**Background**

A public aquarium's exhibit and research team wants a small squid-like robot that swims by drawing in water and jetting it out. It will swim among animals for visitors and film them, so it may have no exposed propeller and no tether. The team will build five a year for its own tanks and those of partner aquaria.

**Goals**

- Cruise at about 0.15 m/s for 0.8 hours on one charge.
- Carry a forward-looking camera of 30 g in the dry and record its view.
- Trail eight lit arms, each at least 400 mm long.
- Hover level in fresh water and in sea water. Staff must be able to trim it at the tank side without opening any dry space.
- Follow a straight course with no live steering. A different jet direction should be possible later without opening a dry space.
- Let staff reach the battery and the recording with hand tools, leaving the wiring in place.

**Constraints**

- Depth 10 m, sealed to IP68.
- Body no longer than 380 mm at any point of its stroke, arms excluded, to fit the rinse tank. It must pass a round service hatch of 200 mm, arms folded back.
- No more than 2 kg, drained, so that one person can launch it.
- It must survive a sideways knock of 50 N on the tail.
- A failing battery must not burst the housing.
- Parts and labour should stay under US$3,000 each.
- The maker is a small prototype workshop. Five a year can't carry moulds or dies for production, and the shop doesn't cut glass-fibre laminate.

**Design reasoning**

**How to make a pulse worth having**

At 0.15 m/s, a body 170 mm across with a drag coefficient near 0.5 needs 0.5 × 1000 × 0.15² × 0.0227 × 0.5 = 0.13 N, plus something for the arms. The impulse of a pulse goes with volume squared over time, so the water should leave fast and may enter slowly.

A crank would squeeze the body evenly, with half of each turn for the jet. At 35 rpm that is 0.86 s. If springs make the jet and the motor only loads them, the stroke can be over in about 0.4 s. I estimate 0.65 litre a stroke, through a 50 mm bore of 1,960 mm². The impulse is then 1000 × 0.00065² / (0.00196 × 0.4) = 0.54 N s, against 0.25 for the crank. Spread over a 1.7 s turn, it gives about 0.3 N before losses. The springs win.

The body is therefore two round plates joined by eight bowed ribs under an elastic skin. Drawing the rear plate forward by 25.5 mm bows the ribs out and fills the mantle through the nozzle. Letting go empties it through the same nozzle, without a valve. The ribs are the springs, so there are no coils or hinges to pay for.

**Ribs that bow and don't snake**

Glass-epoxy would be my first choice, but the shop doesn't cut it. Phenolic fabric laminate of about 8 GPa does the work in strips 15 mm wide and 1 mm thick. Over a length of 177 mm between seats, each pushes with π² × 8000 × 1.25 / 177² = 3.2 N, or 25 N for eight. They would buckle into an S at four times that, about 100 N. With the skin's tension and the suction I expect 50 to 90 N on them during a draw. At 0.8 mm the limit would fall to 52 N, so 1 mm stays. At full draw the bow's radius is about 85 mm, which means 8000 × 1 / (2 × 85) = 47 MPa in an even arc, and somewhat more at mid-length.

The cost aim settles the skin. A moulded sleeve needs a tool. Clear self-adhesive acrylic elastomer film comes off a roll, is wound stretched round the ribs and is bound to each plate with a cable tie.

**Pulling, then letting go**

A slip gear does both without a clutch or an encoder. Its blank has 17 teeth of module 1, and six are kept. The pitch circle runs 53.4 mm a turn and the draw uses 25.5, so about half a turn stays bare for the jet. The first tooth is short and drops into a double-width gap in the rack, against an upright wall. It finds that wall even when the tail stops 2.4 mm short of home.

I allow 111 N at pick-up for ribs, skin, suction and friction. At 8.5 mm pitch radius that is 0.94 N m. A 22 mm brushed gearmotor with a 231:1 steel gearhead is rated at 1.1 N m. The controller limits the current at 1.35 N m, backs off after a stall and tries again. An outer bush carries the gear's far side, so the motor's bearings don't take the tooth load alone. The gear is phosphor bronze and the rack 316 stainless, a pair that doesn't gall in water.

The drive could sit in the dry housing, but its 48 mm block would make the body 383 mm long, and a sliding rod would need a seal. I put it inside the mantle, flooded, with only the motor in a sealed acetal can. Two O-rings with grease between them seal the turning shaft. The motor stays with the front plate, so its leads never flex. A tie holds their slack away from the rack.

The rack runs 21 mm beside the centre line, and a cranked pull rod brings the pull back to the middle of an open spider in the rear plate. The plate's bore widens there, so the spider doesn't choke the jet. A rubber pad ends each jet stroke and leaves the ribs slightly bowed, so they always go outward.

**Keeping 10 m of water out**

The housing is a cast acrylic tube, 100 mm outside and bored to 90. One bar gives 0.1 × 50 / 5 = 1 MPa of hoop stress. Two radial O-rings seal each end, and three screws inside draw the ends together. The rear cap is turned acetal and the front flange anodised aluminium. Printed nylon is too rough for sealing faces, so I keep it for the plates, nozzle, frame, tray and rod. There it needs no tool, and asks for 0.4 mm of play at its fits. The acrylic dome is drawn over one simple polished form.

The dome is also the door. Six screws free it, and two more free the bar in front of the battery, while the tube and its wiring stay put. The screws run in stainless inserts, because they are opened at every charge. A relief valve opens at 0.35 bar if the pack vents.

The pack holds 7.4 V × 1.5 Ah = 11.1 Wh, against a mean draw of 11 W. The eight arms are stock potted LED strips. At full white they would take 6.7 A, so the controller dims them to 0.9 A.

**Weight for two waters**

Bare, I expect it to float by 24 g in fresh water and 65 g in the sea. Stainless plates of 4.1 g in water stack on two studs under the housing. Pins of 1.1 g lie in flooded pockets under the nozzle's flange and set the pitch. Eighteen plates and twelve pins give 87 g, all outside the seals.

**Building and servicing**

The motor, gear, rack and pad close up in their guide first. That slides into the frame, the can is leak-tested, and the frame is screwed to the front plate, which already sits on the rear cap because the frame's foot covers those screws. The rear plate follows, then the ribs from outside, two lashings, and a slow turn of the gear to see it pick up and let go. Only then is the skin wound on. Tray, tube, flange, battery and dome close the front. The arms and ballast come last.

**Check against the brief**

- Speed of 0.15 m/s: to be tested. About 0.3 N stands against 0.13 N plus the arms' drag.
- Run of 0.8 h: met by calculation with a new pack, using 80% of it: lamps 4.5 W, camera 1.5 W, motor up to 3.5 W, and 1.5 W for converters and controller. A pack that holds under 8.8 Wh must be replaced.
- Camera of 30 g: met; it sits dry behind the dome. The one drawn weighs 20 g, so 10 g more comes off the ballast.
- Lit arms: met; the last lamp lies 457 mm from the root.
- Hovering in both waters: the range covers the estimate, with 24 g to spare if the robot comes out heavy (14 g with a 30 g camera) and 22 g if light. That is under 2% of its mass, so the first must be weighed in water and its foam resized to suit. Levelness is to be tested, because the centre of buoyancy should lie only 2.5 to 4 mm above the centre of mass.
- Trim without opening a seal: met.
- No propeller or tether: met.
- Course: to be tested, with a straight nozzle fitted. Four screws in the wet let another be set in 90-degree steps, but an angled one is still to be designed.
- Battery and recording: met, eight screws in all. Every charge does open the dome's seal.
- 10 m and IP68: wall stresses are low. The cap's floor, taken as 4 mm throughout, sees 1.24 × 0.1 × (33 / 4)² = 8.4 MPa, and twice that at the socket's hole; acetal yields near 60. The seals are to be tested.
- Length: met, 335 mm of 380 with the tail released.
- Hatch: met, under 180 mm of 200 at full draw with the arms laid along the body.
- Mass: met on estimate; nearly 1.6 kg with sea ballast is over my own budget of 1.4 kg but under the limit.
- Knock of 50 N: at the nozzle's lip it acts 117 mm behind the guide. The rack sees 5,850 / 48 = 122 MPa there and about 145 MPa just inside, where it is cut down behind its teeth; it bears both, as 316 yields at about 205 MPa. Guide, rod, spider and printed frame are to be tested.
- Failing battery: relief valve fitted, to be tested.
- US$3,000: not costed. The film skin, printed structure, ribs used as springs and motor without encoder serve it. Parts and shop hours must be priced before release.
- No moulds, dies or cut glass-fibre: open. The dome's form is a mould; the team must allow it, or the dome be turned from solid. The FR4 board must be bought ready cut.

The thinnest margin is in the ribs. With laminate at 7 GPa they would snake at about 89 N, and a draw may reach 90. A full 1 mm of 8 GPa holds to about 100 N. Laid over supports 150 mm apart, a strip of it 15 mm wide sags under 100 g by 0.98 × 150³ / (48 × 8000 × 1.25) = 6.9 mm. The order must therefore ask that a strip, soaked for a day, sag no more than that. No ribs are cut from a sheet until a strip of it has passed; thin or soft sheets may have to go back. A run is also some 1,700 bends, so their fatigue life needs a test. The motor has 0.16 N m in hand at pick-up, less the drag of the shaft's O-rings, which is still to be measured. In a stroke fired in air the ribs should pass the motor can by only about 1.5 mm. That allows the pad 2 mm of squeeze; at 3 mm they would touch, so the gap is still to be tested. On the first robot the can's end gets a dab of chalk paste before the skin is wound on. After a stroke fired in air, the clear skin shows whether a rib has touched it, and the other four robots wait for that.

design.py (build123d, millimetres) builds the pieces and their assembly, and ends with product, the parts list, where each made piece names the folder of its shop programs. Its other words: bodies: what moves as one, the first standing still; joins: how the copies of a body hold; joints: a tree, each at 0 in the pose drawn; stops: copies that meet at the end of a range; followers: pushed along until they touch; springs: their two ends; cables: drawn only; order: each copy with the way it comes from, and how far; show: about six seconds of the product at work; stands: false if it is held, hung or bolted down; in_place: wound, tied or threaded where it sits; yearly: how many are made in a year; spec: the ratings, loads, sizes and flows of such a product; drives: what moves each axis; tools: tool points with their payload; balances: it walks, flies, swims or balances. Part 1 of 3:

FILE: design.py
"""Squid-like pulsed-jet swimming robot: a slip gear draws the rear plate in, and ribs and skin spring it back."""

import functools
import math

from build123d import *


# Stations run along +x toward the nose, from the rear face of the front plate.
# Angles run round the body from the top, toward -y.
AXIS_Z = 200.5  # height of the centre line

# Screws and threads
M3, M3_CLEAR, M3_COARSE = 3, 3.4, 3.6  # clearance holes to ISO 273, medium and coarse
PITCH = {2: 0.4, 2.5: 0.45, 3: 0.5, 4: 0.7, 5: 0.5, 8: 1, 10: 1}  # M5, M8 and M10 are fine threads
DRILL_PAST = 1.5  # a tap drill runs on past the thread
INSERT_D, INSERT_L = 4, 4  # heat-set insert M3
LEAD = 0.5  # lead-in of seats and spigots
NUT_FLATS, NUT_H, LOCK_NUT_H = 5.5, 2.4, 4  # ISO 4032 and ISO 10511, M3
PRINT_PLAY = 0.4  # wherever a printed piece fits another

# Mantle
MANTLE_L = 144  # between the plates, nearly full
# The ribs are straight strips of phenolic laminate, 7 to 9 GPa, at 55 MPa when full. Together they push with 22 to 35 N.
# They would buckle into an S at 89 to 114 N; a draw puts 50 to 90 N on them.
RIBS, RIB_W, RIB_T = 8, 15, 1  # as stiff as glass-epoxy of 0.7, which the machines don't cut
RIB_BOW = 39  # height of a rib over its chord
RIB_EAR, RIB_NECK_W, RIB_NECK_TO = 2.4, 10, 9.6  # a T-head at each end, from the tip
RIB_ANGLES = [(k + 0.5) * 360 / RIBS for k in range(RIBS)]
SEAT_FRONT_R, SEAT_REAR_R, SEAT_DEEP = 44.5, 42.5, 3.5  # where the ribs' ends rock
SEAT_R, SEAT_PLAY = 1, 0.6  # a seat's round corner and side play
LEDGE, GROOVE_OUT = 1.6, 2  # the ledge that holds the T-heads, and the root of the groove behind it, from the seats
CORD_D = 1.5  # a lashing in that groove keeps the heads down
RIB_TIP = 0.6  # a rib runs on past the middle of its seat
RIB_SPAN = MANTLE_L + 2 * SEAT_DEEP
RIB_CHORD = math.hypot(RIB_SPAN, SEAT_FRONT_R - SEAT_REAR_R)
RIB_R = RIB_CHORD**2 / (8 * RIB_BOW) + RIB_BOW / 2
RIB_HALF = math.degrees(math.asin(RIB_CHORD / 2 / RIB_R) + RIB_TIP / RIB_R)
RIB_TILT = math.degrees(math.atan2(SEAT_FRONT_R - SEAT_REAR_R, RIB_SPAN))
RIB_CENTRE_R = (SEAT_FRONT_R + SEAT_REAR_R) / 2 - (RIB_R - RIB_BOW) * math.cos(math.radians(RIB_TILT))
RIB_CENTRE_X = -MANTLE_L / 2 + (RIB_R - RIB_BOW) * math.sin(math.radians(RIB_TILT))
# The skin is a length of stock film off the roll, wound once round the released ribs and lapped on one of them; it sticks to them and to itself.
# Unstretched it would fit a round of 95, less than either plate, so that it stays taut over the whole stroke.
# With the ribs it pushes the plates apart with 30 N when the film has relaxed (0.025 MPa in shear), and 51 N at its stiffest (0.073).
SKIN_T, SKIN_BED, SKIN_LAND = 0.35, 0.05, RIB_W + 0.6  # the film of 0.4 as stretched; a rib sinks in so deep, under a flat so wide
CUFF_FRONT, CUFF_REAR = 11.5, 13  # how far the skin laps each plate
BAND = (4.8, 1.3, 8, 7.9, 5.6)  # cable tie 4.8: strap width and thickness; head length, width and height
BAND_BITE, BAND_AT = 0.1, 7.2  # a band sinks into the skin, and the front one lies this far from the plate's face
FLOAT_W, FLOAT_T, FLOAT_TO = 20, 15.5, 45  # rigid foam blocks: width, depth at their ends, and how many degrees behind a rib's crown they end
FLOATS = {"Long float": (0, (0, 1, 2, 3, 4, 7)), "Float": (8, (5, 6))}  # where each kind begins, and its ribs; the short ones balance the rack's side
FLOAT_AT, FLOAT_PAD, FLOAT_RELIEF = 28, 6, 2  # a float is bonded there over so many degrees only, and leaves its rib free to bend
FLOAT_ON = {k: f"{kind}-{n + 1}" for kind, (_, ribs) in FLOATS.items() for n, k in enumerate(ribs)}
FLOAT_R = RIB_R - RIB_T / 2

# Front plate
FRONT_D, FRONT_T = 100, 12
FRONT_RECESS_D, FRONT_WEB, FRONT_BORE = 82, 5, 56
PLATE_PCD, PLATE_SCREWS = 74, 6  # to the rear cap
PLATE_SINK_D, PLATE_SINK = 6.2, 2
FOOT_ANGLES = (30, 75, 105, 160, 225, 320)  # the drive frame's screws, on the same circle
PLATE_FLOAT_T, PLATE_FLOATS, PLATE_FLOAT_PLAY = 15, 2, 0.6  # layers of foam in the upper half of the recess carry the motor's weight
PLATE_FLOAT_NOTCH = (20, 8)  # they leave the motor's plug free, below this height and beyond this side

# Rear plate and nozzle
REAR_D, REAR_T, REAR_BEAD = 96, 15, 1.6  # the bead keeps the skin's band on
BORE, BELL = 50, 7  # the jet's bore; it widens through the plate, so that the spider leaves all of its 1,960 mm2 open
PILOT_D, PILOT_H = 58, 2  # the nozzle's register
ARMS, ARM_T, ARM_H = 4, 3, 10  # the open spider
HUB_D, HUB_H = 19, 8  # the hub stands this far into the mantle, and its socket is as deep
HUB_REAR = -6  # the hub's face under the rod's screw
RIM_R = 1  # the skin runs over this edge of both plates
NOZZLE_D, NOZZLE_L, NOZZLE_FLARE = 63, 27, 2.5
NOZZLE_FLANGE_D, NOZZLE_FLANGE_T = 75, 4
NOZZLE_PCD, NOZZLE_LUG_D, NOZZLE_SCREWS = 73, 9, 4

# Ballast and trim, both set from outside with no seal opened
# Bare, it is 24 g light in fresh water and 65 in the sea. A plate weighs 4.1 g in water; 18 plates and 12 pins fit, which is 43 g each way.
# Fresh water takes 5 plates and 2 pins, and sea water the 14 and 8 that are drawn.
BALLAST_T, BALLAST_PLATES, BALLAST_BORE = 1, 14, 102  # they hang under the housing, ahead of the tentacles' hoop
BALLAST_LOBES = ((58, 27), (66, 15))  # radius and half angle: wings under two tentacles' roots, and a keel between them
STUD_R, STUD_ANGLE, STUD_L, STUD_SLOT = 56, 12, 35, 2  # a screw through each half of the hoop, so far from the bottom; its play in a plate
# A pin in the tail weighs 1.1 g in water, and lifts the nose by 160 g mm.
TRIM_PIN, TRIM_R, TRIM_FLOOD_D = (5, 8), 34.5, 2  # pockets under the nozzle's flange, each flooded through a small hole
TRIM_ANGLES = [180 + s * a for a in (7, 20, 33, 57, 70, 83) for s in (-1, 1)]  # filled from the bottom up
TRIM_PINS = 8

# Camera housing
TUBE_D, TUBE_BORE, TUBE_L = 100, 90, 50  # cast tube 100 x 6, bored for the seals
TUBE_MOUTH, TUBE_RAMP = 92, 3  # a lead-in that is wider than the fitted O-rings
PLUG_D, PLUG_L, PLUG_BORE, PLUG_LEAD = 89.7, 14, 81, 1.5  # both ends plug into the tube
SEAL_D, SEAL_CORD, SEAL_ROOT_D, SEAL_GROOVE_W = 84, 2.5, 85.8, 3.3  # O-ring 84 x 2.5, stretched 2% and squeezed 15%
SEAL_AT = (5, 9.9)  # the grooves' middles, from the shoulder
CAP_T, CAP_FLOOR, CAP_BORE, CAP_STEP = 16, 4, 66, 16  # floor and step from the rear face
PRY_W, PRY_DEEP, PRY_R, PRY_ANGLES = 10, 2, 46, (90, 270)  # notches in the cap's shoulder, to lever the tube off
TIE_PCD, TIE_SCREWS, TIE_TURN, TIE_L = 73, 3, 105, 60  # screws inside the tube draw the flange to the cap
EAR_BORE, EAR_FROM, EAR_TO, EAR_ROOT_R = 66, -3, 1, 5  # the flange's ears for them, from its shoulder
CAP_SPIGOT_D, CAP_SPIGOT = FRONT_BORE - PRINT_PLAY, 2
CAP_THREAD = 10  # depth of the blind threads in both of its faces
COLLAR_D, FLANGE_T, RING_T, RING_BORE, RING_EDGE = 110, 14, 10, 84, 2
HOLLOW_D, HOLLOW_FROM, HOLLOW_TO = 90.5, 2.5, 10.5  # the flange is lightened inside, so that the robot hovers
DOME_R, DOME_SINK, DOME_T, DOME_FLANGE_D, DOME_BLEND = 39, 3, 3, 95, 3  # the dome's centre lies behind its flange
RING_RECESS_D, RING_RECESS = DOME_FLANGE_D + 0.6, DOME_T  # the ring draws the dome's flange onto its seal
DOME_PCD, DOME_SCREWS = 102, 6
DOME_INSERT_D, DOME_INSERT_L, DOME_THREAD = 5, 6, 7  # the screws run in stainless inserts, which are sealed into the flange with epoxy
DRAIN_D, WASHER = 2.5, (3.2, 7, 0.5)  # each hole drains to the rear, and a nylon washer keeps each head off the ring
FACE_CORD, FACE_GROOVE_W, FACE_GROOVE = 2, 2.7, 1.5  # O-rings between faces, squeezed 25%
DOME_SEAL_D = 85
CAP_X = FRONT_T
TUBE_X = CAP_X + CAP_T
FLANGE_X = TUBE_X + TUBE_L
DOME_X = FLANGE_X + FLANGE_T

# Fittings through the housing, each on an O-ring under its head
PORT, PORT_L, PORT_PLAY = 8, 9, 0.2  # thread M8 x 1, its length in metal, and a plain hole's clearance
PORT_CORD, PORT_GROOVE, PORT_GROOVE_W = 1.5, 1.15, 2
PORT_SEAT_D, PORT_SEAT = 14, 0.7  # spot face, and its depth on a round wall
PORT_HEAD_D, PORT_HEAD_H = 13.5, 4
PORT_THREAD, PORT_DEEP = 11, 19  # depth of a thread in metal, and of a hole on into the hollow
THIN_NUT = {8: (13, 4), 10: (14, 3)}  # ISO 4035 and panel nut: across flats and height
GLAND_CUP_D, GLAND_CUP_L, LEAD_D = 9, 6, 3  # the motor can's potted gland and its cable
MOTOR_PORT_R, MOTOR_PORT_ANGLE, MOTOR_PORT_L, MOTOR_PLUG_L = 20, 305, 11, 13  # the motor's connector in the cap's floor
LIGHTS_ANGLE, LIGHTS_Z, LIGHTS_L, LIGHTS_PLUG_L, LIGHTS_PLUG_D = 143, 8.5, 16, 27, 16  # the tentacles' connector
PLUG_NECK = 7  # where the lead leaves an elbow plug
SWITCH, SWITCH_SEAT_D, SWITCH_SEAT = 10, 17, 0.9  # thread M10 x 1
SWITCH_ANGLE, SWITCH_AT, SWITCH_D, SWITCH_BASE, SWITCH_KNOB = 50, 24, 16, 5, 13
SWITCH_L, SWITCH_FLATS = 16, 8.5  # its thread has two flats, and takes a nut and a lock nut
SADDLE, SADDLE_T = (19, 22), 3  # the saddle lies in the tube's curve and against the cap's plug, and so can't turn
KEY_W, KEY_T = 17, 1.5  # a steel plate between the saddle's lips holds the switch by its flats
SWITCH_TAGS, LIGHTS_PINS, MOTOR_PINS, TAG_L = [(-2, 0), (2, 0)], [(-1.4, 0), (0, 0), (1.4, 0)], [(-1.4, 0), (1.4, 0)], 3  # solder tags on their dry ends
# The relief valve opens at 0.35 bar, and passes the 7 litres of a venting pack in 3 s at under 1 bar. It also takes the pump for the leak test.
VENT_ANGLE, VENT_Z, VALVE_H = 0, FLANGE_T / 2, 7
VALVE_BORE, VALVE_OUTLET_D = 4, 2.5

# Tray, board, battery and camera; heights from the centre line
TRAY_X = CAP_X + CAP_STEP
TRAY_PCD, TRAY_ANGLES, TRAY_FOOT = 73, (15, 90, 270), 3  # the cap's dry holes lie between its wet ones
DECK_W, DECK_Z, DECK_T = 59, -12, 2.5
POST_D, POST_H = 8, 4  # under the board
WALL_T, WALL_W, WALL_TOP = 3, 30, 16  # carries the camera
BOARD_L, BOARD_W, BOARD_T, BOARD_R = 54, 56, 1.6, 3
BOARD_HOLES, BOARD_HOLE_D, BOARD_AT = (46, 48), 3.2, 30
BOARD_Z = DECK_Z + DECK_T + POST_H
BATTERY, BATTERY_AT = (66, 34, 14), 29
CUSHION, SWELL_ROOM = (40, 20, 3), 2  # soft foam holds the pack down, in the room that its pouch cells need to swell as they age
CRADLE_T, CRADLE_STOP_W = 2, 20  # the battery slides into a cradle under the deck
CRADLE_FROM, CRADLE_TO = BATTERY_AT - (BATTERY[0] + PRINT_PLAY) / 2, BATTERY_AT + (BATTERY[0] + PRINT_PLAY) / 2
CRADLE_W, CRADLE_Z = BATTERY[1] + 2 * PRINT_PLAY, DECK_Z - BATTERY[2] - SWELL_ROOM
KEEPER_PITCH, KEEPER_Z, KEEPER_T, KEEPER_BOSS = 43, -16.5, 3, 9  # a bar shuts the cradle
CAMERA_W, CAMERA_L, LENS_D, LENS_L, CAMERA_HOLES, CAMERA_Z = 26, 14, 14, 12, 20, 3
CAMERA_SCREWS = [(s * CAMERA_HOLES / 2, CAMERA_Z + CAMERA_HOLES / 2) for s in (-1, 1)]
# Keyed JST sockets: pins, pitch, drill, body length, width and height, place of pin 1 on the board
SOCKETS = {
    "Battery": (2, 3.96, 1.7, 7.9, 8.5, 11, (14, 13)),
    "Switch": (2, 2.5, 1, 7.4, 5.8, 7, (5, 23)),
    "Motor": (4, 2.5, 0.95, 12.4, 5.8, 7, (-9, 13.5)),
    "Lights": (3, 2.5, 0.95, 9.9, 5.8, 7, (-9, -22)),
    "Camera": (2, 2, 0.75, 5.9, 4.5, 6, (20, -15)),
}
PLUG_H = 3  # a plug stands out of its socket

# Drive, in its own frame: the origin on the motor's face and axis, x toward the nose, y up, z toward the slip gear
DRIVE_AT = (-49, -10, 6)  # from the centre line
MODULE, TEETH, PRESSURE, BACKLASH = 1, 17, 20, 0.2
TEETH_KEPT = (0, 2, 3, 4, 5, 6)  # the first stands alone, and drops into a gap of double width
PITCH_R = MODULE * TEETH / 2
TIP_R, ROOT_R = PITCH_R + MODULE, PITCH_R - 1.25 * MODULE
FIRST_TIP_R = 8.8  # the first tooth is short, so that it meets the rack's wall nearly square
GEAR_W, GEAR_Z, JOURNAL_D, JOURNAL_L = 6, 7.5, 7.95, 4.5
STROKE, DRAWN_IN, OVERRUN = 25.5, 21, 6  # to where the last tooth lets go; as drawn; and on from there until the rod meets the guide
PICK_UP, PICK_UP_WALL = -2.4, 0.65  # the first gap waits here, with its upright wall so far ahead; it is found up to 2.4 short of home
GEAR_TURN = math.degrees((PICK_UP + DRAWN_IN + BACKLASH / 2) / PITCH_R)  # the first tooth, past straight down
SET_SCREW, SET_SCREW_ANGLE, SET_SCREW_L = 4, 75, 4  # ahead of the first tooth, in the bare sector
RACK_W, RACK_H, RACK_PLAY, RACK_TIP = 6, 8, 0.3, 0.8  # its teeth stand so high over the pitch line
RACK_GAPS = [PICK_UP + DRAWN_IN - k * math.pi * MODULE for k in range(TEETH_KEPT[-1] + 1)]
RACK_RELIEF = 12  # bare behind the last gap
RACK_Y = RACK_TIP - PITCH_R - RACK_H / 2
RACK_LAP, RACK_HOLES = 24, (5, 19)  # in the pull rod; threads from its rear end
GUIDE_T, GUIDE_HALF, GUIDE_TOP, GUIDE_BOTTOM, GUIDE_R = 14, 24, 20, -35, 3.5
NOSE_L, NOSE_H, NOSE_ROOT_R = 17, 16, 3.5  # the guide runs on through the frame's disc
GUIDE_WALL, POCKET_R = 7, 11  # between motor and gear
RACK_Z = GUIDE_T - (RACK_W + RACK_PLAY) / 2
COVER_T = 4
COVER_SCREWS = [(-19.5, 15.5), (-19.5, -27.5), (20, -1), (-4, -27.5)]
DOWELS, DOWEL_D, DOWEL_L, DOWEL_DEEP = [(-11, -23), (19.5, 15.5)], 3, 10, 6  # their grooves bite into the guide, and are not drawn
DOWEL_SLIP = 3.1  # the cover lifts off its dowels
PAD_L, PAD_W, PAD_T, PAD_X, PAD_Y = 11, 14, 6, 7, -25.5  # the pad that ends the jet stroke, of Shore A 90; fired in air it takes 0.5 J in 2 mm
PAD_HEAD_D, PAD_HEAD_AT, PAD_NECK = 6, 4, 4.5  # its head lies in a keyhole behind it
PAD_PLACE = Pos(PAD_X, PAD_Y, GUIDE_T - RACK_W - RACK_PLAY)
LUG_L, LUG_H = 6, 25  # the rack's lug, which meets the pad
RACK_FRONT = PAD_X + PAD_L + DRAWN_IN + LUG_L
RACK_REAR = -GUIDE_HALF - NOSE_L - OVERRUN - RACK_LAP
MOTOR_D, MOTOR_BOX_L, MOTOR_L, MOTOR_TAG, MOTOR_EDGE = 22, 31, 55, 2, 1.5  # precision planetary gearhead 22 of three steel stages, on a motor 22 x 24
MOTOR_BOSS_D, MOTOR_BOSS, MOTOR_SCREW, MOTOR_PCD, MOTOR_SCREWS, MOTOR_THREAD = 12, 2, 2.5, 17, 4, 4
MOTOR_TAGS = [(0, -7.5), (0, 7.5)]
MOTOR_TURN = -30  # the gland lies midway between two of the can's screws
SHAFT_D, SHAFT_L, SHAFT_FLAT, SHAFT_ROUND, SHAFT_IN = 6, 18, 5.5, 7.5, 8
MOTOR_PLATE_D, MOTOR_PLATE_T, MOTOR_PLATE_PLAY, MOTOR_CLEAR = 26.5, 2, 0.1, 2.7  # the motor is screwed to a plate on the dry side
MOTOR_KEY_D, MOTOR_KEY = 4.7, 4.7  # blind pockets for its screws' heads, which bear the torque
SHAFT_CORD, SHAFT_SEAT_D, SHAFT_SEAT, SHAFT_HOLE_D = 1.5, 8.6, 3.4, 6.3  # two O-rings 6 x 1.5 with grease between them, squeezed 13%
BUSH = (8, 10, 4, 15, 1)  # flanged bush: bore, outside, length, flange, its thickness
BUSH_SINK_D = 15.4  # its flange is shut in between cover and gear
CAN_D, CAN_L, CAN_EDGE = 29, 59.5, 3
CAN_BORE, CAN_END = 24.5, 2  # the leads pass beside the motor
CAN_COLLAR_D, CAN_COLLAR_T, CAN_PCD, CAN_SCREWS = 47, 15, 40, 3
CAN_FLAT, CAN_PORT_ANGLES = 1.2, (0, 90)  # flats on the collar for the gland and the test plug
CAN_SEAL_D = 29
DISC_D, DISC_T, DISC_PLAY = 84, 4, 0.4
DISC_WINDOWS, DISC_WINDOW_R, DISC_WINDOW_D, DRIVER_D = (0, 180, 245, 290), 26, 14, 7
SOCKET_WALL, SOCKET_L = 3, 12  # a socket behind the disc holds the guide's nose
CHEEK_W, CHEEK_T, FIN_T, FINS = 50, 4, 3, (-16, 0, 16)  # the cover is screwed to a finned cheek that runs from disc to foot
END_ROOM_D, END_ROOM, END_FLUSH_D = 10, 1.5, 3  # a pocket in the cheek clears the ends of shaft and journal, and a hole flushes it
FOOT_D, FOOT_BORE, FOOT_T, FOOT_PLAY = FRONT_RECESS_D - PRINT_PLAY, 66, 8, 1  # the drive passes through the foot, and parts it into three
STRINGER_ANGLES, STRINGER_W, STRINGER_T, STRINGER_EDGE = (208, 337), 8, 6.5, 2
STRINGER_R = (FOOT_D + FOOT_BORE) / 4
LEAD_BAND, LEAD_BAND_X = (2.5, 1, 4.5, 4.5, 3), -16  # cable tie 2.5: it binds the motor's wires to the lower stringer, out of reach of the rack's lug
ROD_WALL, ROD_SQUARE, ROD_R, ROD_NECK = 4, 10, 1.5, 1  # pull rod; its square end stands clear of the hub by the neck
ROD_NUT_AT, ROD_HOLE = 13, 21  # a nut lies in a slot so far from its end
ROD_SINK = 4  # the heads of the rack's screws lie so deep
FOOT_X = FRONT_T - FRONT_WEB
DISC_X = DRIVE_AT[0] - GUIDE_HALF
ROD_X = DRIVE_AT[0] + RACK_REAR + RACK_LAP
ROD_L = ROD_X + MANTLE_L - HUB_H  # from its front face to the hub
RACK_AT = (DRIVE_AT[1] - RACK_Z, DRIVE_AT[2] + RACK_Y)  # y and z of its middle

# Tentacles: lit strips, bound into two half rings round the front plate
STRIP_W, STRIP_T, LAMP, LAMP_H = 10, 2, 5, 1
LAMPS, LAMP_FIRST, LAMP_PITCH = 14, 24, 1000 / 30  # stock strip 10 wide, with 30 lamps of size 5050 a metre; they lie under its silicone and are drawn on it
HOOP_D, HOOP_W, HOOP_GAPS = 124, 9, (1, 6)  # degrees left open at top and bottom
HOOP_X = BAND_AT - HOOP_W / 2
HOOP_BAND, HOOP_BAND_ANGLE = (7.6, 1.6, 11.8, 12, 7.6), 350  # cable tie 7.6
ROOT_RADIUS, ROOT_CAP = 61.3, (7, 12, 5)  # a strip's middle, so high that the band squeezes it; its potted end
# Each strip's twist over its first quarter, and the points that it trails through, from the centre line; they are limp, and drawn still
TENTACLES = {
    "A": (0, [(-14, -27, 65), (-48, -39, 78), (-94, -51, 87), (-139, -58, 100), (-187, -61, 106), (-236, -61, 104), (-284, -61, 97), (-331, -62, 88), (-370, -69, 68), (-399, -79, 44), (-418, -91, 18)]),
    "B": (25, [(-14, -65, 27), (-47, -78, 44), (-89, -79, 68), (-136, -75, 80), (-185, -69, 73), (-230, -65, 56), (-272, -64, 31), (-307, -69, -3), (-325, -84, -41), (-324, -104, -74), (-311, -125, -99)]),
    "C": (35, [(-14, -65, -27), (-47, -79, -42), (-88, -88, -67), (-128, -95, -94), (-168, -102, -123), (-208, -108, -151), (-250, -112, -177), (-296, -109, -193), (-339, -97, -189), (-366, -81, -164), (-368, -67, -130)]),
    "D": (0, [(-14, -27, -65), (-48, -24, -85), (-93, -19, -105), (-137, -19, -129), (-183, -20, -148), (-230, -18, -164), (-279, -13, -175), (-328, -3, -176), (-369, 12, -164), (-395, 29, -139), (-407, 45, -110)]),
    "E": (0, [(-14, 27, -65), (-46, 37, -84), (-92, 45, -97), (-139, 45, -104), (-186, 36, -109), (-232, 24, -117), (-278, 18, -126), (-323, 29, -138), (-353, 55, -156), (-365, 87, -174), (-367, 119, -184)]),
    "F": (0, [(-14, 65, -27), (-44, 82, -45), (-84, 94, -69), (-128, 103, -87), (-175, 108, -100), (-222, 113, -106), (-270, 117, -105), (-318, 114, -99), (-358, 104, -84), (-382, 87, -59), (-390, 70, -30)]),
    "G": (0, [(-14, 65, 27), (-48, 84, 25), (-92, 96, 7), (-135, 102, -15), (-179, 106, -35), (-222, 104, -58), (-263, 92, -81), (-295, 63, -103), (-304, 22, -115), (-293, -15, -112), (-276, -43, -102)]),
    "H": (10, [(-14, 27, 65), (-49, 43, 76), (-94, 59, 69), (-141, 71, 66), (-188, 81, 68), (-236, 88, 67), (-284, 93, 63), (-331, 94, 55), (-371, 88, 39), (-397, 75, 13), (-410, 60, -15)]),
}

# Wiring
WIRE, POWER_WIRE, CHAIN_D, CHAIN_X = 1.1, 1.4, 2, 16.5  # 24 and 22 AWG, and the tentacles' three-core lead with its station

BASE = (Align.CENTER, Align.CENTER, Align.MIN)
HUNG = (Align.CENTER, Align.CENTER, Align.MAX)
FLIP = Rot(180, 0, 0)


def polar(r, angle):
    return r * math.cos(math.radians(angle)), r * math.sin(math.radians(angle))


def circle_of(pcd, count, start=0):
    return [polar(pcd / 2, start + k * 360 / count) for k in range(count)]


def radial(r, angle, z=0):
    """On a round wall, with z pointing outward."""
    return Rot(0, 0, angle) * Pos(r, 0, z) * Rot(0, 90, 0)


def half_section(points):
    """The face through (r, z) points that a round piece is revolved from."""
    with BuildSketch(Plane.XZ) as section:
        with BuildLine():
            Polyline(*points, close=True)
        make_face()
    return section.sketch


def sector(r, start, end):
    with BuildSketch() as outline:
        with BuildLine():
            rim = CenterArc((0, 0), r, start, end - start)
            Polyline(rim @ 0, (0, 0), rim @ 1)
        make_face()
    return outline.sketch


def tapped(d, deep):
    """A blind thread down from z = 0, with its tap drill's hole."""
    with BuildPart() as hole:
        Cylinder(d / 2, deep, align=HUNG)
        Cylinder((d - PITCH[d]) / 2, deep + DRILL_PAST, align=HUNG)
    return hole.part


def plug_outline(shoulder, way):
    """A plug's outside from its shoulder to its end, with two O-ring grooves and a lead-in."""
    r, points = PLUG_D / 2, [(PLUG_D / 2, 0)]
    for at in SEAL_AT:
        a, b = at - SEAL_GROOVE_W / 2, at + SEAL_GROOVE_W / 2
        points += [(r, a), (SEAL_ROOT_D / 2, a), (SEAL_ROOT_D / 2, b), (r, b)]
    points += [(r, PLUG_L - PLUG_LEAD), (r - LEAD, PLUG_L)]
    return [(x, shoulder + way * z) for x, z in points]


def rib_seats(r, way):
    """Pockets for the ribs' T-heads, open to the rim, with notches for their necks and the lashing's groove; way points into the plate."""
    floor, back, out = SEAT_DEEP + SEAT_R, r - SEAT_R, r + 4 * SEAT_DEEP
    with BuildPart() as seats:
        for angle in RIB_ANGLES:
            for top, width in ((LEDGE, RIB_W), (-LEDGE, RIB_NECK_W)):
                with BuildSketch(Plane.XZ.rotated((0, 0, angle))) as pocket:
                    with Locations(((back + out) / 2, way * (top + floor) / 2)):
                        Rectangle(out - back, floor - top)
                    fillet(pocket.vertices().sort_by_distance((back, way * floor))[0], SEAT_R)
                extrude(amount=(width + SEAT_PLAY) / 2, both=True)
        revolve(half_section([(r + GROOVE_OUT, way * LEDGE), (out, way * LEDGE), (out, way * floor), (r + GROOVE_OUT, way * floor)]))
    return seats.part


# The mantle


def make_front_plate():
    r, recess, bore = FRONT_D / 2, FRONT_RECESS_D / 2, FRONT_BORE / 2
    with BuildPart() as plate:
        revolve(half_section([(recess + LEAD, 0), (r, 0), (r, FRONT_T), (bore + LEAD, FRONT_T), (bore, FRONT_T - LEAD), (bore, FOOT_X), (recess, FOOT_X), (recess, LEAD)]))
        fillet(plate.faces().sort_by(Axis.Z)[0].outer_wire().edges(), RIM_R)
        add(rib_seats(SEAT_FRONT_R, 1), mode=Mode.SUBTRACT)
        with Locations(Pos(0, 0, FOOT_X) * FLIP):
            with Locations(*circle_of(PLATE_PCD, PLATE_SCREWS)):
                CounterBoreHole(M3_CLEAR / 2, PLATE_SINK_D / 2, PLATE_SINK)
        with Locations(*[polar(PLATE_PCD / 2, a) for a in FOOT_ANGLES]):
            Hole(INSERT_D / 2)
    return plate.part


def make_rear_plate():
    r, bore, pilot, end = REAR_D / 2, BORE / 2, (PILOT_D - PRINT_PLAY) / 2, -REAR_T - PILOT_H
    with BuildPart() as plate:
        revolve(half_section([(bore + BELL, 0), (r, 0), (r, -CUFF_REAR), (r + REAR_BEAD, -CUFF_REAR), (r + REAR_BEAD, 1 - REAR_T), (r + REAR_BEAD - 1, -REAR_T), (pilot, -REAR_T), (pilot, end + LEAD), (pilot - LEAD, end), (bore, end)]))
        fillet(plate.faces().sort_by(Axis.Z)[-1].outer_wire().edges(), RIM_R)
        add(rib_seats(SEAT_REAR_R, -1), mode=Mode.SUBTRACT)
        for k in range(ARMS // 2):
            with BuildSketch(Plane.YZ.rotated((0, 0, k * 360 / ARMS))):
                with Locations((0, -ARM_H / 2)):
                    SlotOverall(ARM_H - 1, ARM_T, rotation=90)
            extrude(amount=bore + BELL + 1, both=True)
        with Locations((0, 0, HUB_H)):
            Cylinder(HUB_D / 2, HUB_H + ARM_H, align=HUNG)
        with BuildSketch():
            RectangleRounded(ROD_SQUARE + PRINT_PLAY, ROD_SQUARE + PRINT_PLAY, ROD_R)
        extrude(amount=HUB_H, mode=Mode.SUBTRACT)
        with Locations(Pos(0, 0, -ARM_H) * FLIP):
            CounterBoreHole(M3_CLEAR / 2, PLATE_SINK_D / 2, HUB_REAR + ARM_H)
        with Locations(*[(x, y, -REAR_T) for x, y in circle_of(NOZZLE_PCD, NOZZLE_SCREWS, 45)]):
            Cylinder(INSERT_D / 2, INSERT_L + 2, align=BASE, mode=Mode.SUBTRACT)
        with Locations(*[Pos(*polar(TRIM_R, a), -REAR_T) * FLIP for a in TRIM_ANGLES]):
            CounterBoreHole(TRIM_FLOOD_D / 2, (TRIM_PIN[0] + PRINT_PLAY) / 2, TRIM_PIN[1] + PRINT_PLAY)
    return plate.part


def make_nozzle():
    r, bore = NOZZLE_D / 2, BORE / 2
    with BuildPart() as nozzle:
        with BuildSketch():
            Circle(NOZZLE_FLANGE_D / 2)
            with Locations(*circle_of(NOZZLE_PCD, NOZZLE_SCREWS, 45)):
                Circle(NOZZLE_LUG_D / 2)
                Circle(M3_CLEAR / 2, mode=Mode.SUBTRACT)
        extrude(amount=-NOZZLE_FLANGE_T)
        Cylinder(r, NOZZLE_L, align=HUNG)
        fillet(nozzle.faces().sort_by(Axis.Z)[0].edges(), 1)
        way = [(0, 0), (PILOT_D / 2, 0), (PILOT_D / 2, -PILOT_H - 0.2), (bore, -PILOT_H - 0.2), (bore, 2 * NOZZLE_FLARE - NOZZLE_L), (bore + NOZZLE_FLARE, -NOZZLE_L), (0, -NOZZLE_L)]
        revolve(half_section(way), mode=Mode.SUBTRACT)
    return nozzle.part


def rib_notches():
    """The notches behind a T-head; the origin is the rib's tip, with y along the rib."""
    with BuildSketch() as notches:
        with Locations(*[(s * (RIB_NECK_W + RIB_W) / 2, (RIB_EAR + RIB_NECK_TO) / 2) for s in (-1, 1)]):
            RectangleRounded(RIB_W, RIB_NECK_TO - RIB_EAR, 1)
    return notches.sketch


def make_rib():
    """As sprung into its seats; the origin is the centre of its bow."""
    with BuildPart() as rib:
        with BuildSketch(Plane.XY.rotated((0, -RIB_HALF, 0))):
            with Locations((RIB_R, 0)):
                Rectangle(RIB_T, RIB_W)
        revolve(axis=Axis.Y, revolution_arc=2 * RIB_HALF)
        for s in (-1, 1):
            tip = Rot(0, s * RIB_HALF, 0) * Plane((RIB_R, 0, 0), (0, s, 0), (1, 0, 0)).location
            extrude(tip * rib_notches(), amount=2 * RIB_T, both=True, mode=Mode.SUBTRACT)
    return rib.part


def make_float(kind="Float"):
    """The middle of its pad lies on +x. Its inner face is flat, and so clears the drive when the ribs are released."""
    ends = (FLOATS[kind][0] - FLOAT_AT, FLOAT_TO - FLOAT_AT)
    with BuildPart() as block:
        with BuildSketch():
            for r, (start, end) in ((FLOAT_R - FLOAT_RELIEF, ends), (FLOAT_R, (-FLOAT_PAD / 2, FLOAT_PAD / 2))):
                add(sector(r, start, end))
            Polygon((0, 0), *[polar(FLOAT_R - FLOAT_T, a) for a in ends], align=None, mode=Mode.SUBTRACT)
        extrude(amount=FLOAT_W)
    return block.part


def make_plate_float():
    """One layer, with +x upward; it stands inside the frame's foot and beside its cheek."""
    r, cheek = FOOT_BORE / 2 - PLATE_FLOAT_PLAY, GUIDE_T + COVER_T - DRIVE_AT[1] - PLATE_FLOAT_PLAY
    with BuildPart() as layer:
        with BuildSketch() as outline:
            Circle(r)
            with Locations((0, cheek)):
                Rectangle(r, 2 * r, align=(Align.MIN, Align.MAX), mode=Mode.INTERSECT)
            with Locations((PLATE_FLOAT_NOTCH[0], -PLATE_FLOAT_NOTCH[1])):
                Rectangle(r, r, align=(Align.MAX, Align.MAX), mode=Mode.SUBTRACT)
            fillet(outline.vertices(), 2)
        extrude(amount=PLATE_FLOAT_T)
    return layer.part


def mantle(grow, past=0):
    """All that lies inside the skin, grown outward: flat on each rib, taut from rib to rib, round on the plates."""
    r, steps = RIB_R + RIB_T / 2 - SKIN_BED + grow, 16
    with BuildPart() as body:
        for k in range(steps + 1):
            out, along = polar(r, RIB_HALF * (2 * k / steps - 1) - RIB_TILT)
            with BuildSketch(Plane.XY.offset(RIB_CENTRE_X + along)):
                side = SKIN_LAND / 2 + grow * math.tan(math.pi / RIBS / 2)
                Polygon(*[Vector(RIB_CENTRE_R + out, s * side).rotate(Axis.Z, a) for a in RIB_ANGLES for s in (-1, 1)], align=None)
        loft()
        with Locations((0, 0, CUFF_FRONT + past)):
            Cylinder(FRONT_D / 2 + grow, MANTLE_L / 4, align=HUNG)
        with Locations((0, 0, -MANTLE_L - CUFF_REAR - past)):
            Cylinder(REAR_D / 2 + grow, MANTLE_L / 4, align=BASE)
    return body.part


def rib_place(angle):
    """The centre of a rib's bow, with x toward its crown."""
    return Rot(0, 0, angle) * Pos(RIB_CENTRE_R, 0, RIB_CENTRE_X) * Rot(0, RIB_TILT, 0)


def make_skin():
    """The film as it lies on ribs and plates; its lap is not drawn"""
    with BuildPart() as skin:
        add(mantle(SKIN_T))
        add(mantle(0, past=1), mode=Mode.SUBTRACT)
    return skin.part


def make_lashing(seat_r):
    """Cord tied round a plate's groove, over the ribs' heads."""
    with BuildPart() as cord:
        Torus(seat_r + GROOVE_OUT + CORD_D / 2, CORD_D / 2)
    return cord.part


def make_band(bundle, sizes):
    """A cable tie drawn round a bundle, its head at +x and its tail cut off."""
    width, thick, head_l, head_w, head_h = sizes
    with BuildPart() as band:
        with Locations(radial(bundle / 2, 0)):
            Box(head_w, head_l, head_h + thick, align=BASE)
        fillet(band.edges().filter_by(Axis.X), head_l / 5)
        with Locations(radial(bundle / 2 + head_h + thick, 0)):
            Box(width, thick, thick, align=BASE)
        Cylinder(bundle / 2 + thick, width)
        Cylinder(bundle / 2, 2 * head_w, mode=Mode.SUBTRACT)
    return band.part


# The camera housing

CAP_OUTLINE = [
    (0, -CAP_SPIGOT), (CAP_SPIGOT_D / 2 - LEAD, -CAP_SPIGOT), (CAP_SPIGOT_D / 2, LEAD - CAP_SPIGOT), (CAP_SPIGOT_D / 2, 0),
    (TUBE_D / 2 - LEAD, 0), (TUBE_D / 2, LEAD), (TUBE_D / 2, CAP_T), *plug_outline(CAP_T, 1),
    (PLUG_BORE / 2 + LEAD, CAP_T + PLUG_L), (PLUG_BORE / 2, CAP_T + PLUG_L - LEAD), (PLUG_BORE / 2, CAP_STEP),
    (CAP_BORE / 2, CAP_STEP), (CAP_BORE / 2, CAP_FLOOR), (0, CAP_FLOOR),
]


CAP_WET_HOLES = circle_of(PLATE_PCD, PLATE_SCREWS, -LIGHTS_ANGLE)
CAP_DRY_HOLES = [polar(TRAY_PCD / 2, a - LIGHTS_ANGLE) for a in TRAY_ANGLES] + circle_of(TIE_PCD, TIE_SCREWS, TIE_TURN - LIGHTS_ANGLE)


def make_rear_cap():
    """Its +x points at the tentacles' connector."""
    with BuildPart() as cap:
        revolve(half_section(CAP_OUTLINE))
        with Locations(*[Pos(x, y, 0) * FLIP for x, y in CAP_WET_HOLES]):
            add(tapped(M3, CAP_THREAD), mode=Mode.SUBTRACT)
        with Locations(*[(x, y, CAP_STEP) for x, y in CAP_DRY_HOLES]):
            add(tapped(M3, CAP_THREAD), mode=Mode.SUBTRACT)
        with Locations(polar(MOTOR_PORT_R, MOTOR_PORT_ANGLE - LIGHTS_ANGLE)):
            Hole((PORT + PORT_PLAY) / 2)
        with Locations(radial(TUBE_D / 2 - PORT_SEAT, 0, LIGHTS_Z)):
            Cylinder(PORT_SEAT_D / 2, 2 * PORT_SEAT, align=BASE, mode=Mode.SUBTRACT)
            Cylinder(PORT / 2, PORT_DEEP, align=HUNG, mode=Mode.SUBTRACT)
        with BuildSketch(Plane.XY.offset(CAP_T)):
            with Locations(*[Rot(0, 0, a) * Pos(PRY_R + PRY_W / 2, 0) for a in PRY_ANGLES]):
                RectangleRounded(PRY_W, PRY_W, 2)
        extrude(amount=-PRY_DEEP, mode=Mode.SUBTRACT)
    return cap.part


def make_housing_tube():
    """Its +x points at the main switch."""
    r, bore, mouth = TUBE_D / 2, TUBE_BORE / 2, TUBE_MOUTH / 2
    with BuildPart() as tube:
        revolve(half_section([(mouth, 0), (r, 0), (r, TUBE_L), (mouth, TUBE_L), (bore, TUBE_L - TUBE_RAMP), (bore, TUBE_RAMP)]))
        with Locations(radial(r - SWITCH_SEAT, 0, SWITCH_AT)):
            Cylinder(SWITCH_SEAT_D / 2, 2 * SWITCH_SEAT, align=BASE, mode=Mode.SUBTRACT)
            Cylinder((SWITCH + PORT_PLAY) / 2, SWITCH_L, align=HUNG, mode=Mode.SUBTRACT)
    return tube.part


def make_switch_saddle():
    """Gives the switch's key a flat seat inside the tube, between two lips; the origin is on that seat, with x along the tube."""
    with BuildPart() as saddle:
        with BuildSketch(Plane.XY.offset(-KEY_T)):
            RectangleRounded(*SADDLE, 1)
            Circle(SWITCH / 2 + PORT_PLAY, mode=Mode.SUBTRACT)
        extrude(amount=KEY_T + 2 * SADDLE_T)
        Box(2 * SADDLE[0], KEY_W + PRINT_PLAY, KEY_T, align=HUNG, mode=Mode.SUBTRACT)
        with Locations(Pos(0, 0, SADDLE_T - TUBE_BORE / 2) * Rot(0, 90, 0)):
            Cylinder(TUBE_BORE / 2, TUBE_L, mode=Mode.INTERSECT)
    return saddle.part


def make_switch_key():
    with BuildPart() as key:
        with BuildSketch():
            RectangleRounded(SADDLE[0], KEY_W, 1)
            with BuildSketch(mode=Mode.SUBTRACT):
                Circle((SWITCH + PORT_PLAY) / 2)
                Rectangle(2 * SWITCH, SWITCH_FLATS + PORT_PLAY, mode=Mode.INTERSECT)
        extrude(amount=KEY_T)
    return key.part


FLANGE_OUTLINE = [
    (PLUG_BORE / 2, FLANGE_T), (COLLAR_D / 2 - LEAD, FLANGE_T), (COLLAR_D / 2, FLANGE_T - LEAD), (COLLAR_D / 2, LEAD), (COLLAR_D / 2 - LEAD, 0),
    *plug_outline(0, -1), (PLUG_BORE / 2 + LEAD, -PLUG_L), (PLUG_BORE / 2, LEAD - PLUG_L),
    (PLUG_BORE / 2, HOLLOW_FROM), (HOLLOW_D / 2, HOLLOW_FROM), (HOLLOW_D / 2, HOLLOW_TO), (PLUG_BORE / 2, HOLLOW_TO),
]
DOME_HOLES = circle_of(DOME_PCD, DOME_SCREWS, 180 / DOME_SCREWS)
TIE_HOLES = circle_of(TIE_PCD, TIE_SCREWS, TIE_TURN - VENT_ANGLE)


def flange_opening():
    """The flange's bore, less the ears of the tie screws."""
    with BuildSketch() as opening:
        Circle(PLUG_BORE / 2)
        with Locations(*TIE_HOLES):
            Circle((TIE_PCD - EAR_BORE) / 2 + 1, mode=Mode.SUBTRACT)
        fillet([v for v in opening.vertices() if min(math.dist((v.X, v.Y), at) for at in TIE_HOLES) < PORT], EAR_ROOT_R)
    return opening.sketch


def make_front_flange():
    """Its +x points at the relief valve."""
    with BuildPart() as flange:
        revolve(half_section(FLANGE_OUTLINE))
        with BuildSketch(Plane.XY.offset(EAR_FROM)):
            Circle(PLUG_BORE / 2)
            add(flange_opening(), mode=Mode.SUBTRACT)
            Circle(EAR_BORE / 2, mode=Mode.SUBTRACT)
            with Locations(*TIE_HOLES):
                Circle(M3_CLEAR / 2, mode=Mode.SUBTRACT)
        extrude(amount=EAR_TO - EAR_FROM)
        with BuildSketch(Plane.XY.offset(FLANGE_T)):
            Circle(DOME_SEAL_D / 2 + FACE_GROOVE_W)
            Circle(DOME_SEAL_D / 2, mode=Mode.SUBTRACT)
        extrude(amount=-FACE_GROOVE, mode=Mode.SUBTRACT)
        with Locations(*[(x, y, FLANGE_T) for x, y in DOME_HOLES]):
            add(tapped(DOME_INSERT_D, DOME_THREAD), mode=Mode.SUBTRACT)
            Hole(DRAIN_D / 2)
        with Locations(radial(COLLAR_D / 2 - PORT_SEAT, 0, VENT_Z)):
            Cylinder(PORT_SEAT_D / 2, 2 * PORT_SEAT, align=BASE, mode=Mode.SUBTRACT)
            Cylinder(PORT / 2, PORT_THREAD, align=HUNG, mode=Mode.SUBTRACT)
            Cylinder((PORT - PITCH[PORT]) / 2, PORT_DEEP, align=HUNG, mode=Mode.SUBTRACT)
    return flange.part


def dome_body(shrink, floor, flange_d):
    """The dome on its flange as a solid, shrunk by so much all over."""
    with BuildPart() as body:
        with BuildSketch(Plane.XZ) as section:
            with Locations((0, -DOME_SINK)):
                Circle(DOME_R - shrink)
            with Locations((0, floor)):
                Rectangle(flange_d, DOME_T - shrink - floor, align=(Align.CENTER, Align.MIN))
                Rectangle(flange_d / 2, 2 * DOME_R, align=(Align.MIN, Align.MIN), mode=Mode.INTERSECT)
            fillet(section.vertices().sort_by_distance((DOME_R - shrink, DOME_T - shrink))[0], DOME_BLEND + shrink)
        revolve()
    return body.part


def make_dome():
    with BuildPart() as dome:
        add(dome_body(0, 0, DOME_FLANGE_D))
        add(dome_body(DOME_T, -1, DOME_FLANGE_D + 2), mode=Mode.SUBTRACT)
    return dome.part


def make_dome_ring():
    r, bore, recess = COLLAR_D / 2, RING_BORE / 2, RING_RECESS_D / 2
    with BuildPart() as ring:
        revolve(half_section([(recess + LEAD, 0), (r - LEAD, 0), (r, LEAD), (r, RING_T - LEAD), (r - LEAD, RING_T), (bore + RING_EDGE, RING_T), (bore, RING_T - RING_EDGE), (bore, RING_RECESS), (recess, RING_RECESS), (recess, LEAD)]))
        with Locations(*DOME_HOLES):
            Hole(M3_CLEAR / 2)
    return ring.part


def hole_grid(length, width):
    return [(a * length / 2, b * width / 2) for a in (-1, 1) for b in (-1, 1)]


KEEPER_SCREWS = [(s * KEEPER_PITCH / 2, KEEPER_Z) for s in (-1, 1)]


def make_tray():
    """The origin is the middle of its foot's seat, with x toward the nose and z up."""
    top, under, ahead = DECK_Z + DECK_T, CRADLE_Z - CRADLE_T, (Align.MIN, Align.CENTER, Align.MAX)
    with BuildPart() as tray:
        with BuildSketch(Plane.YZ):
            Circle((PLUG_BORE - PRINT_PLAY) / 2)
            with BuildSketch(mode=Mode.SUBTRACT):  # open over the deck, a web below it
                Circle(CAP_BORE / 2)
                with Locations((0, top)):
                    Rectangle(PLUG_BORE, PLUG_BORE, align=(Align.CENTER, Align.MAX), mode=Mode.SUBTRACT)
            with Locations(*[polar(TRAY_PCD / 2, 90 + a) for a in TRAY_ANGLES], *circle_of(TIE_PCD, TIE_SCREWS, 90 + TIE_TURN)):
                Circle(M3_CLEAR / 2, mode=Mode.SUBTRACT)
        extrude(amount=TRAY_FOOT)
        with BuildSketch(Plane.XY.offset(DECK_Z)):
            Rectangle(CRADLE_TO, DECK_W, align=(Align.MIN, Align.CENTER))
        extrude(amount=DECK_T)
        with BuildSketch(Plane.YZ.offset(CRADLE_TO - WALL_T)):
            with Locations((0, (WALL_TOP + DECK_Z) / 2)):
                RectangleRounded(WALL_W, WALL_TOP - DECK_Z, 2)
            with Locations(*CAMERA_SCREWS):
                Circle(1.2, mode=Mode.SUBTRACT)
            with Locations((0, CAMERA_Z)):
                Circle(LEAD_D + 1, mode=Mode.SUBTRACT)
        extrude(amount=WALL_T)
        with Locations((0, 0, DECK_Z)):  # the cradle and its rear stop
            Box(CRADLE_TO, CRADLE_W + 2 * CRADLE_T, DECK_Z - under, align=ahead)
        with Locations((CRADLE_FROM - CRADLE_T, 0, top)):
            Box(CRADLE_T - CRADLE_FROM, CRADLE_STOP_W, top - under, align=ahead)
        with BuildSketch(Plane.YZ.offset(CRADLE_TO)):  # bosses for the keeper
            with Locations(*[(y, (z - POST_D / 2 + top) / 2) for y, z in KEEPER_SCREWS]):
                RectangleRounded(POST_D, top - KEEPER_Z + POST_D / 2, 2)
        extrude(amount=-KEEPER_BOSS)
        with Locations((CRADLE_FROM, 0, DECK_Z)):
            Box(CRADLE_TO - CRADLE_FROM, CRADLE_W, DECK_Z - CRADLE_Z, align=ahead, mode=Mode.SUBTRACT)
        with Locations(*[(BOARD_AT + x, y, top) for x, y in hole_grid(*BOARD_HOLES)]):
            Cylinder(POST_D / 2, POST_H, align=BASE)
            Hole(INSERT_D / 2, POST_H)
        with Locations(Plane.YZ.offset(CRADLE_TO)):
            with Locations(*KEEPER_SCREWS):
                Hole(INSERT_D / 2, INSERT_L + 2)
    return tray.part


def make_battery_keeper():
    with BuildPart() as keeper:
        with BuildSketch():
            SlotCenterToCenter(KEEPER_PITCH, POST_D, rotation=90)
            with Locations(*[(0, y) for y, _ in KEEPER_SCREWS]):
                Circle(M3_CLEAR / 2, mode=Mode.SUBTRACT)
        extrude(amount=KEEPER_T)
    return keeper.part


def make_board():
    with BuildPart() as board:
        with BuildSketch():
            RectangleRounded(BOARD_L, BOARD_W, BOARD_R)
            with Locations(*hole_grid(*BOARD_HOLES)):
                Circle(BOARD_HOLE_D / 2, mode=Mode.SUBTRACT)
            for pins, pitch, drill, *_, (x, y) in SOCKETS.values():
                with Locations(*[(x + k * pitch, y) for k in range(pins)]):
                    Circle(drill / 2, mode=Mode.SUBTRACT)
        extrude(amount=BOARD_T)
    return board.part


# The drive

MOTOR_HOLES = circle_of(MOTOR_PCD, MOTOR_SCREWS, 180 / MOTOR_SCREWS)
MOTOR_SEATS = circle_of(MOTOR_PCD, MOTOR_SCREWS, 180 / MOTOR_SCREWS + MOTOR_TURN)
CAN_HOLES = circle_of(CAN_PCD, CAN_SCREWS, 180 / CAN_SCREWS)
CAN_THREADS = circle_of(CAN_PCD, CAN_SCREWS, 180 / CAN_SCREWS + MOTOR_TURN)


def guide_outline():
    with BuildSketch() as outline:
        with Locations((0, (GUIDE_TOP + GUIDE_BOTTOM) / 2)):
            RectangleRounded(2 * GUIDE_HALF, GUIDE_TOP - GUIDE_BOTTOM, GUIDE_R)
        with Locations((-GUIDE_HALF, RACK_Y)):
            RectangleRounded(2 * NOSE_L, NOSE_H, 2)
        fillet([v for v in outline.vertices() if abs(v.X + GUIDE_HALF) < 0.01 and abs(v.Y - RACK_Y) < NOSE_H / 2 + 0.01], NOSE_ROOT_R)
    return outline.sketch

def pad_outline():
    """The origin is the middle of the face that the pad stands on."""
    with BuildSketch() as outline:
        Rectangle(PAD_L, PAD_W, align=(Align.MIN, Align.CENTER))
        Rectangle(PAD_HEAD_AT, PAD_NECK, align=(Align.MAX, Align.CENTER))
        with Locations((-PAD_HEAD_AT, 0)):
            Circle(PAD_HEAD_D / 2)
    return outline.sketch


def make_rack_guide():
    with BuildPart() as guide:
        extrude(guide_outline(), amount=GUIDE_T)
        with BuildSketch(Plane.XY.offset(GUIDE_WALL)):  # the gear's pocket, open upward for the key and for flushing
            Circle(POCKET_R)
            Rectangle(2 * POCKET_R, GUIDE_TOP, align=(Align.CENTER, Align.MIN))
        extrude(amount=GUIDE_T, mode=Mode.SUBTRACT)
        with Locations((0, RACK_Y, RACK_Z)):
            Box(4 * GUIDE_HALF, RACK_H + RACK_PLAY, RACK_W + RACK_PLAY, mode=Mode.SUBTRACT)
        with Locations((PAD_X, RACK_Y, RACK_Z)):  # the lug's lane, where the pad has room to bulge
            Box(GUIDE_HALF, RACK_Y - GUIDE_BOTTOM, RACK_W + RACK_PLAY, align=(Align.MIN, Align.MAX, Align.CENTER), mode=Mode.SUBTRACT)
        extrude(PAD_PLACE * pad_outline(), amount=GUIDE_T, dir=(0, 0, 1), mode=Mode.SUBTRACT)
        with Locations((0, 0, GUIDE_WALL)):
            CounterBoreHole(SHAFT_HOLE_D / 2, SHAFT_SEAT_D / 2, SHAFT_SEAT)
            Cone(SHAFT_SEAT_D / 2, SHAFT_SEAT_D / 2 + 0.3, LEAD, align=HUNG, mode=Mode.SUBTRACT)
        Cylinder(MOTOR_PLATE_D / 2, MOTOR_PLATE_T + MOTOR_PLATE_PLAY, align=BASE, mode=Mode.SUBTRACT)
        with Locations(*MOTOR_SEATS):
            Cylinder(MOTOR_KEY_D / 2, MOTOR_KEY, align=BASE, mode=Mode.SUBTRACT)
        with BuildSketch():
            Circle(CAN_SEAL_D / 2 + FACE_GROOVE_W)
            Circle(CAN_SEAL_D / 2, mode=Mode.SUBTRACT)
        extrude(amount=FACE_GROOVE, mode=Mode.SUBTRACT)
        with Locations(*COVER_SCREWS, *CAN_THREADS):
            Hole(M3 / 2)
        with Locations(*DOWELS):
            Hole(DOWEL_D / 2)
    return guide.part


def make_motor_plate():
    with BuildPart() as plate:
        Cylinder((MOTOR_PLATE_D - MOTOR_PLATE_PLAY) / 2, MOTOR_PLATE_T, align=BASE)
        Hole(MOTOR_BOSS_D / 2)
        with Locations(*MOTOR_HOLES):
            Hole(MOTOR_CLEAR / 2)
    return plate.part


def make_guide_cover():
    with BuildPart() as cover:
        extrude(guide_outline(), amount=COVER_T)
        with Locations(FLIP):
            CounterBoreHole(BUSH[1] / 2, BUSH_SINK_D / 2, BUSH[4])
        with Locations(*COVER_SCREWS):
            Hole(M3_CLEAR / 2)
        with Locations(*DOWELS):
            Hole(DOWEL_SLIP / 2)
    return cover.part


def tooth_flank(tip):
    """(radius, half angle) along an involute flank, from the base circle to the tip."""
    base = PITCH_R * math.cos(math.radians(PRESSURE))
    roll = lambda r: math.tan(math.acos(base / r)) - math.acos(base / r)
    radii = [base + (tip - base) * (k / 5) ** 1.5 for k in range(6)]
    return [(r, math.degrees((math.pi * MODULE / 2 - BACKLASH) / (2 * PITCH_R) + roll(PITCH_R) - roll(r))) for r in radii]


def make_slip_gear():
    """The first tooth points to +x; the others follow it clockwise."""
    with BuildPart() as gear:
        with BuildSketch():
            for k in TEETH_KEPT:
                middle, tip = -k * 360 / TEETH, TIP_R if k else FIRST_TIP_R
                with BuildLine():
                    sides = [Spline(*[polar(r, middle + s * a) for r, a in tooth_flank(tip)]) for s in (-1, 1)]
                    ThreePointArc(sides[0] @ 1, polar(tip, middle), sides[1] @ 1)
                    Polyline(sides[0] @ 0, (0, 0), sides[1] @ 0)
                make_face()
            Circle(ROOT_R)
        extrude(amount=GEAR_W)
        Cylinder(JOURNAL_D / 2, GEAR_W + JOURNAL_L, align=BASE)
        chamfer(gear.faces().sort_by(Axis.Z)[-1].edges(), LEAD)
        Hole(SHAFT_D / 2)
        with Locations(radial(0, SET_SCREW_ANGLE, GEAR_W / 2)):
            Cylinder(SET_SCREW / 2, TIP_R, align=BASE, mode=Mode.SUBTRACT)
    return gear.part


def make_rack():
    """Along x, with its teeth toward +y and its pitch line through the origin."""
    slope, half = math.tan(math.radians(PRESSURE)), math.pi * MODULE / 4
    with BuildPart() as rack:
        with BuildSketch():
            with Locations((RACK_REAR, RACK_TIP)):
                Rectangle(RACK_FRONT - RACK_REAR, RACK_H, align=(Align.MIN, Align.MAX))
            with Locations((RACK_FRONT, RACK_TIP)):
                Rectangle(LUG_L, LUG_H, align=(Align.MAX, Align.MAX))
            with Locations(*[(x, 0) for x in RACK_GAPS[1:]]):
                Polygon(*[(s * (half + y * slope), y) for s, y in ((-1, -1.25 * MODULE), (1, -1.25 * MODULE), (1, MODULE), (-1, MODULE))], align=None, mode=Mode.SUBTRACT)
            for rear, front in ((RACK_GAPS[1], RACK_GAPS[0] + PICK_UP_WALL), (RACK_GAPS[-1] - RACK_RELIEF, RACK_GAPS[-1])):
                with Locations((rear, MODULE)):
                    Rectangle(front - rear, 2.25 * MODULE, align=(Align.MIN, Align.MAX), mode=Mode.SUBTRACT)
            with Locations(*[(RACK_REAR + x, RACK_TIP - RACK_H / 2) for x in RACK_HOLES]):
                Circle(M3 / 2, mode=Mode.SUBTRACT)
        extrude(amount=RACK_W / 2, both=True)
    return rack.part


def make_stop_pad():
    with BuildPart() as pad:
        extrude(pad_outline(), amount=PAD_T)
    return pad.part


def make_pull_rod():
    """The origin is on the centre line in its front face; it runs to -x. The rack is drawn into an open pocket by two screws."""
    near, far, head = RACK_AT[0] - RACK_W / 2, ROD_SQUARE / 2, RACK_LAP + ROD_WALL
    with BuildPart() as rod:
        with BuildSketch(Plane.YZ.offset(-head)) as front:
            with Locations(((near + far) / 2, RACK_AT[1])):
                RectangleRounded(far - near, RACK_H + 2 * ROD_WALL, ROD_R)
        with BuildSketch(Plane.YZ.offset(ROD_NECK - ROD_L)) as square:
            RectangleRounded(ROD_SQUARE, ROD_SQUARE, ROD_R)
        loft()
        extrude(front.sketch, amount=head)
        extrude(square.sketch, amount=-ROD_NECK - HUB_H)
        chamfer(rod.faces().sort_by(Axis.X)[0].edges(), LEAD)
        with Locations((-RACK_LAP / 2, *RACK_AT)):
            Box(RACK_LAP + 2 * PRINT_PLAY, RACK_W, RACK_H + PRINT_PLAY, mode=Mode.SUBTRACT)
        with Locations(*[Pos(x - RACK_LAP, far, RACK_AT[1]) * Rot(-90, 0, 0) for x in RACK_HOLES]):
            CounterBoreHole(M3_CLEAR / 2, PLATE_SINK_D / 2, ROD_SINK)
        with Locations(Pos(-ROD_L - HUB_H, 0, 0) * Rot(0, -90, 0)):
            Hole(M3_CLEAR / 2, ROD_HOLE)
        with BuildSketch(Plane.YZ.offset(ROD_NUT_AT - ROD_L - HUB_H)):
            RegularPolygon((NUT_FLATS + PRINT_PLAY) / 2, 6, major_radius=False, rotation=90)
            Rectangle(NUT_FLATS + PRINT_PLAY, ROD_SQUARE, align=(Align.CENTER, Align.MIN))
        extrude(amount=NUT_H + PRINT_PLAY, mode=Mode.SUBTRACT)
    return rod.part


def across(low, high, far, near, grow=0):
    """A rectangle across the body, between two heights and two depths of the drive's frame."""
    with BuildSketch() as outline:
        with Locations((DRIVE_AT[2] + (low + high) / 2, (far + near) / 2 - DRIVE_AT[1])):
            Rectangle(high - low + 2 * grow, near - far + 2 * grow)
    return outline.sketch
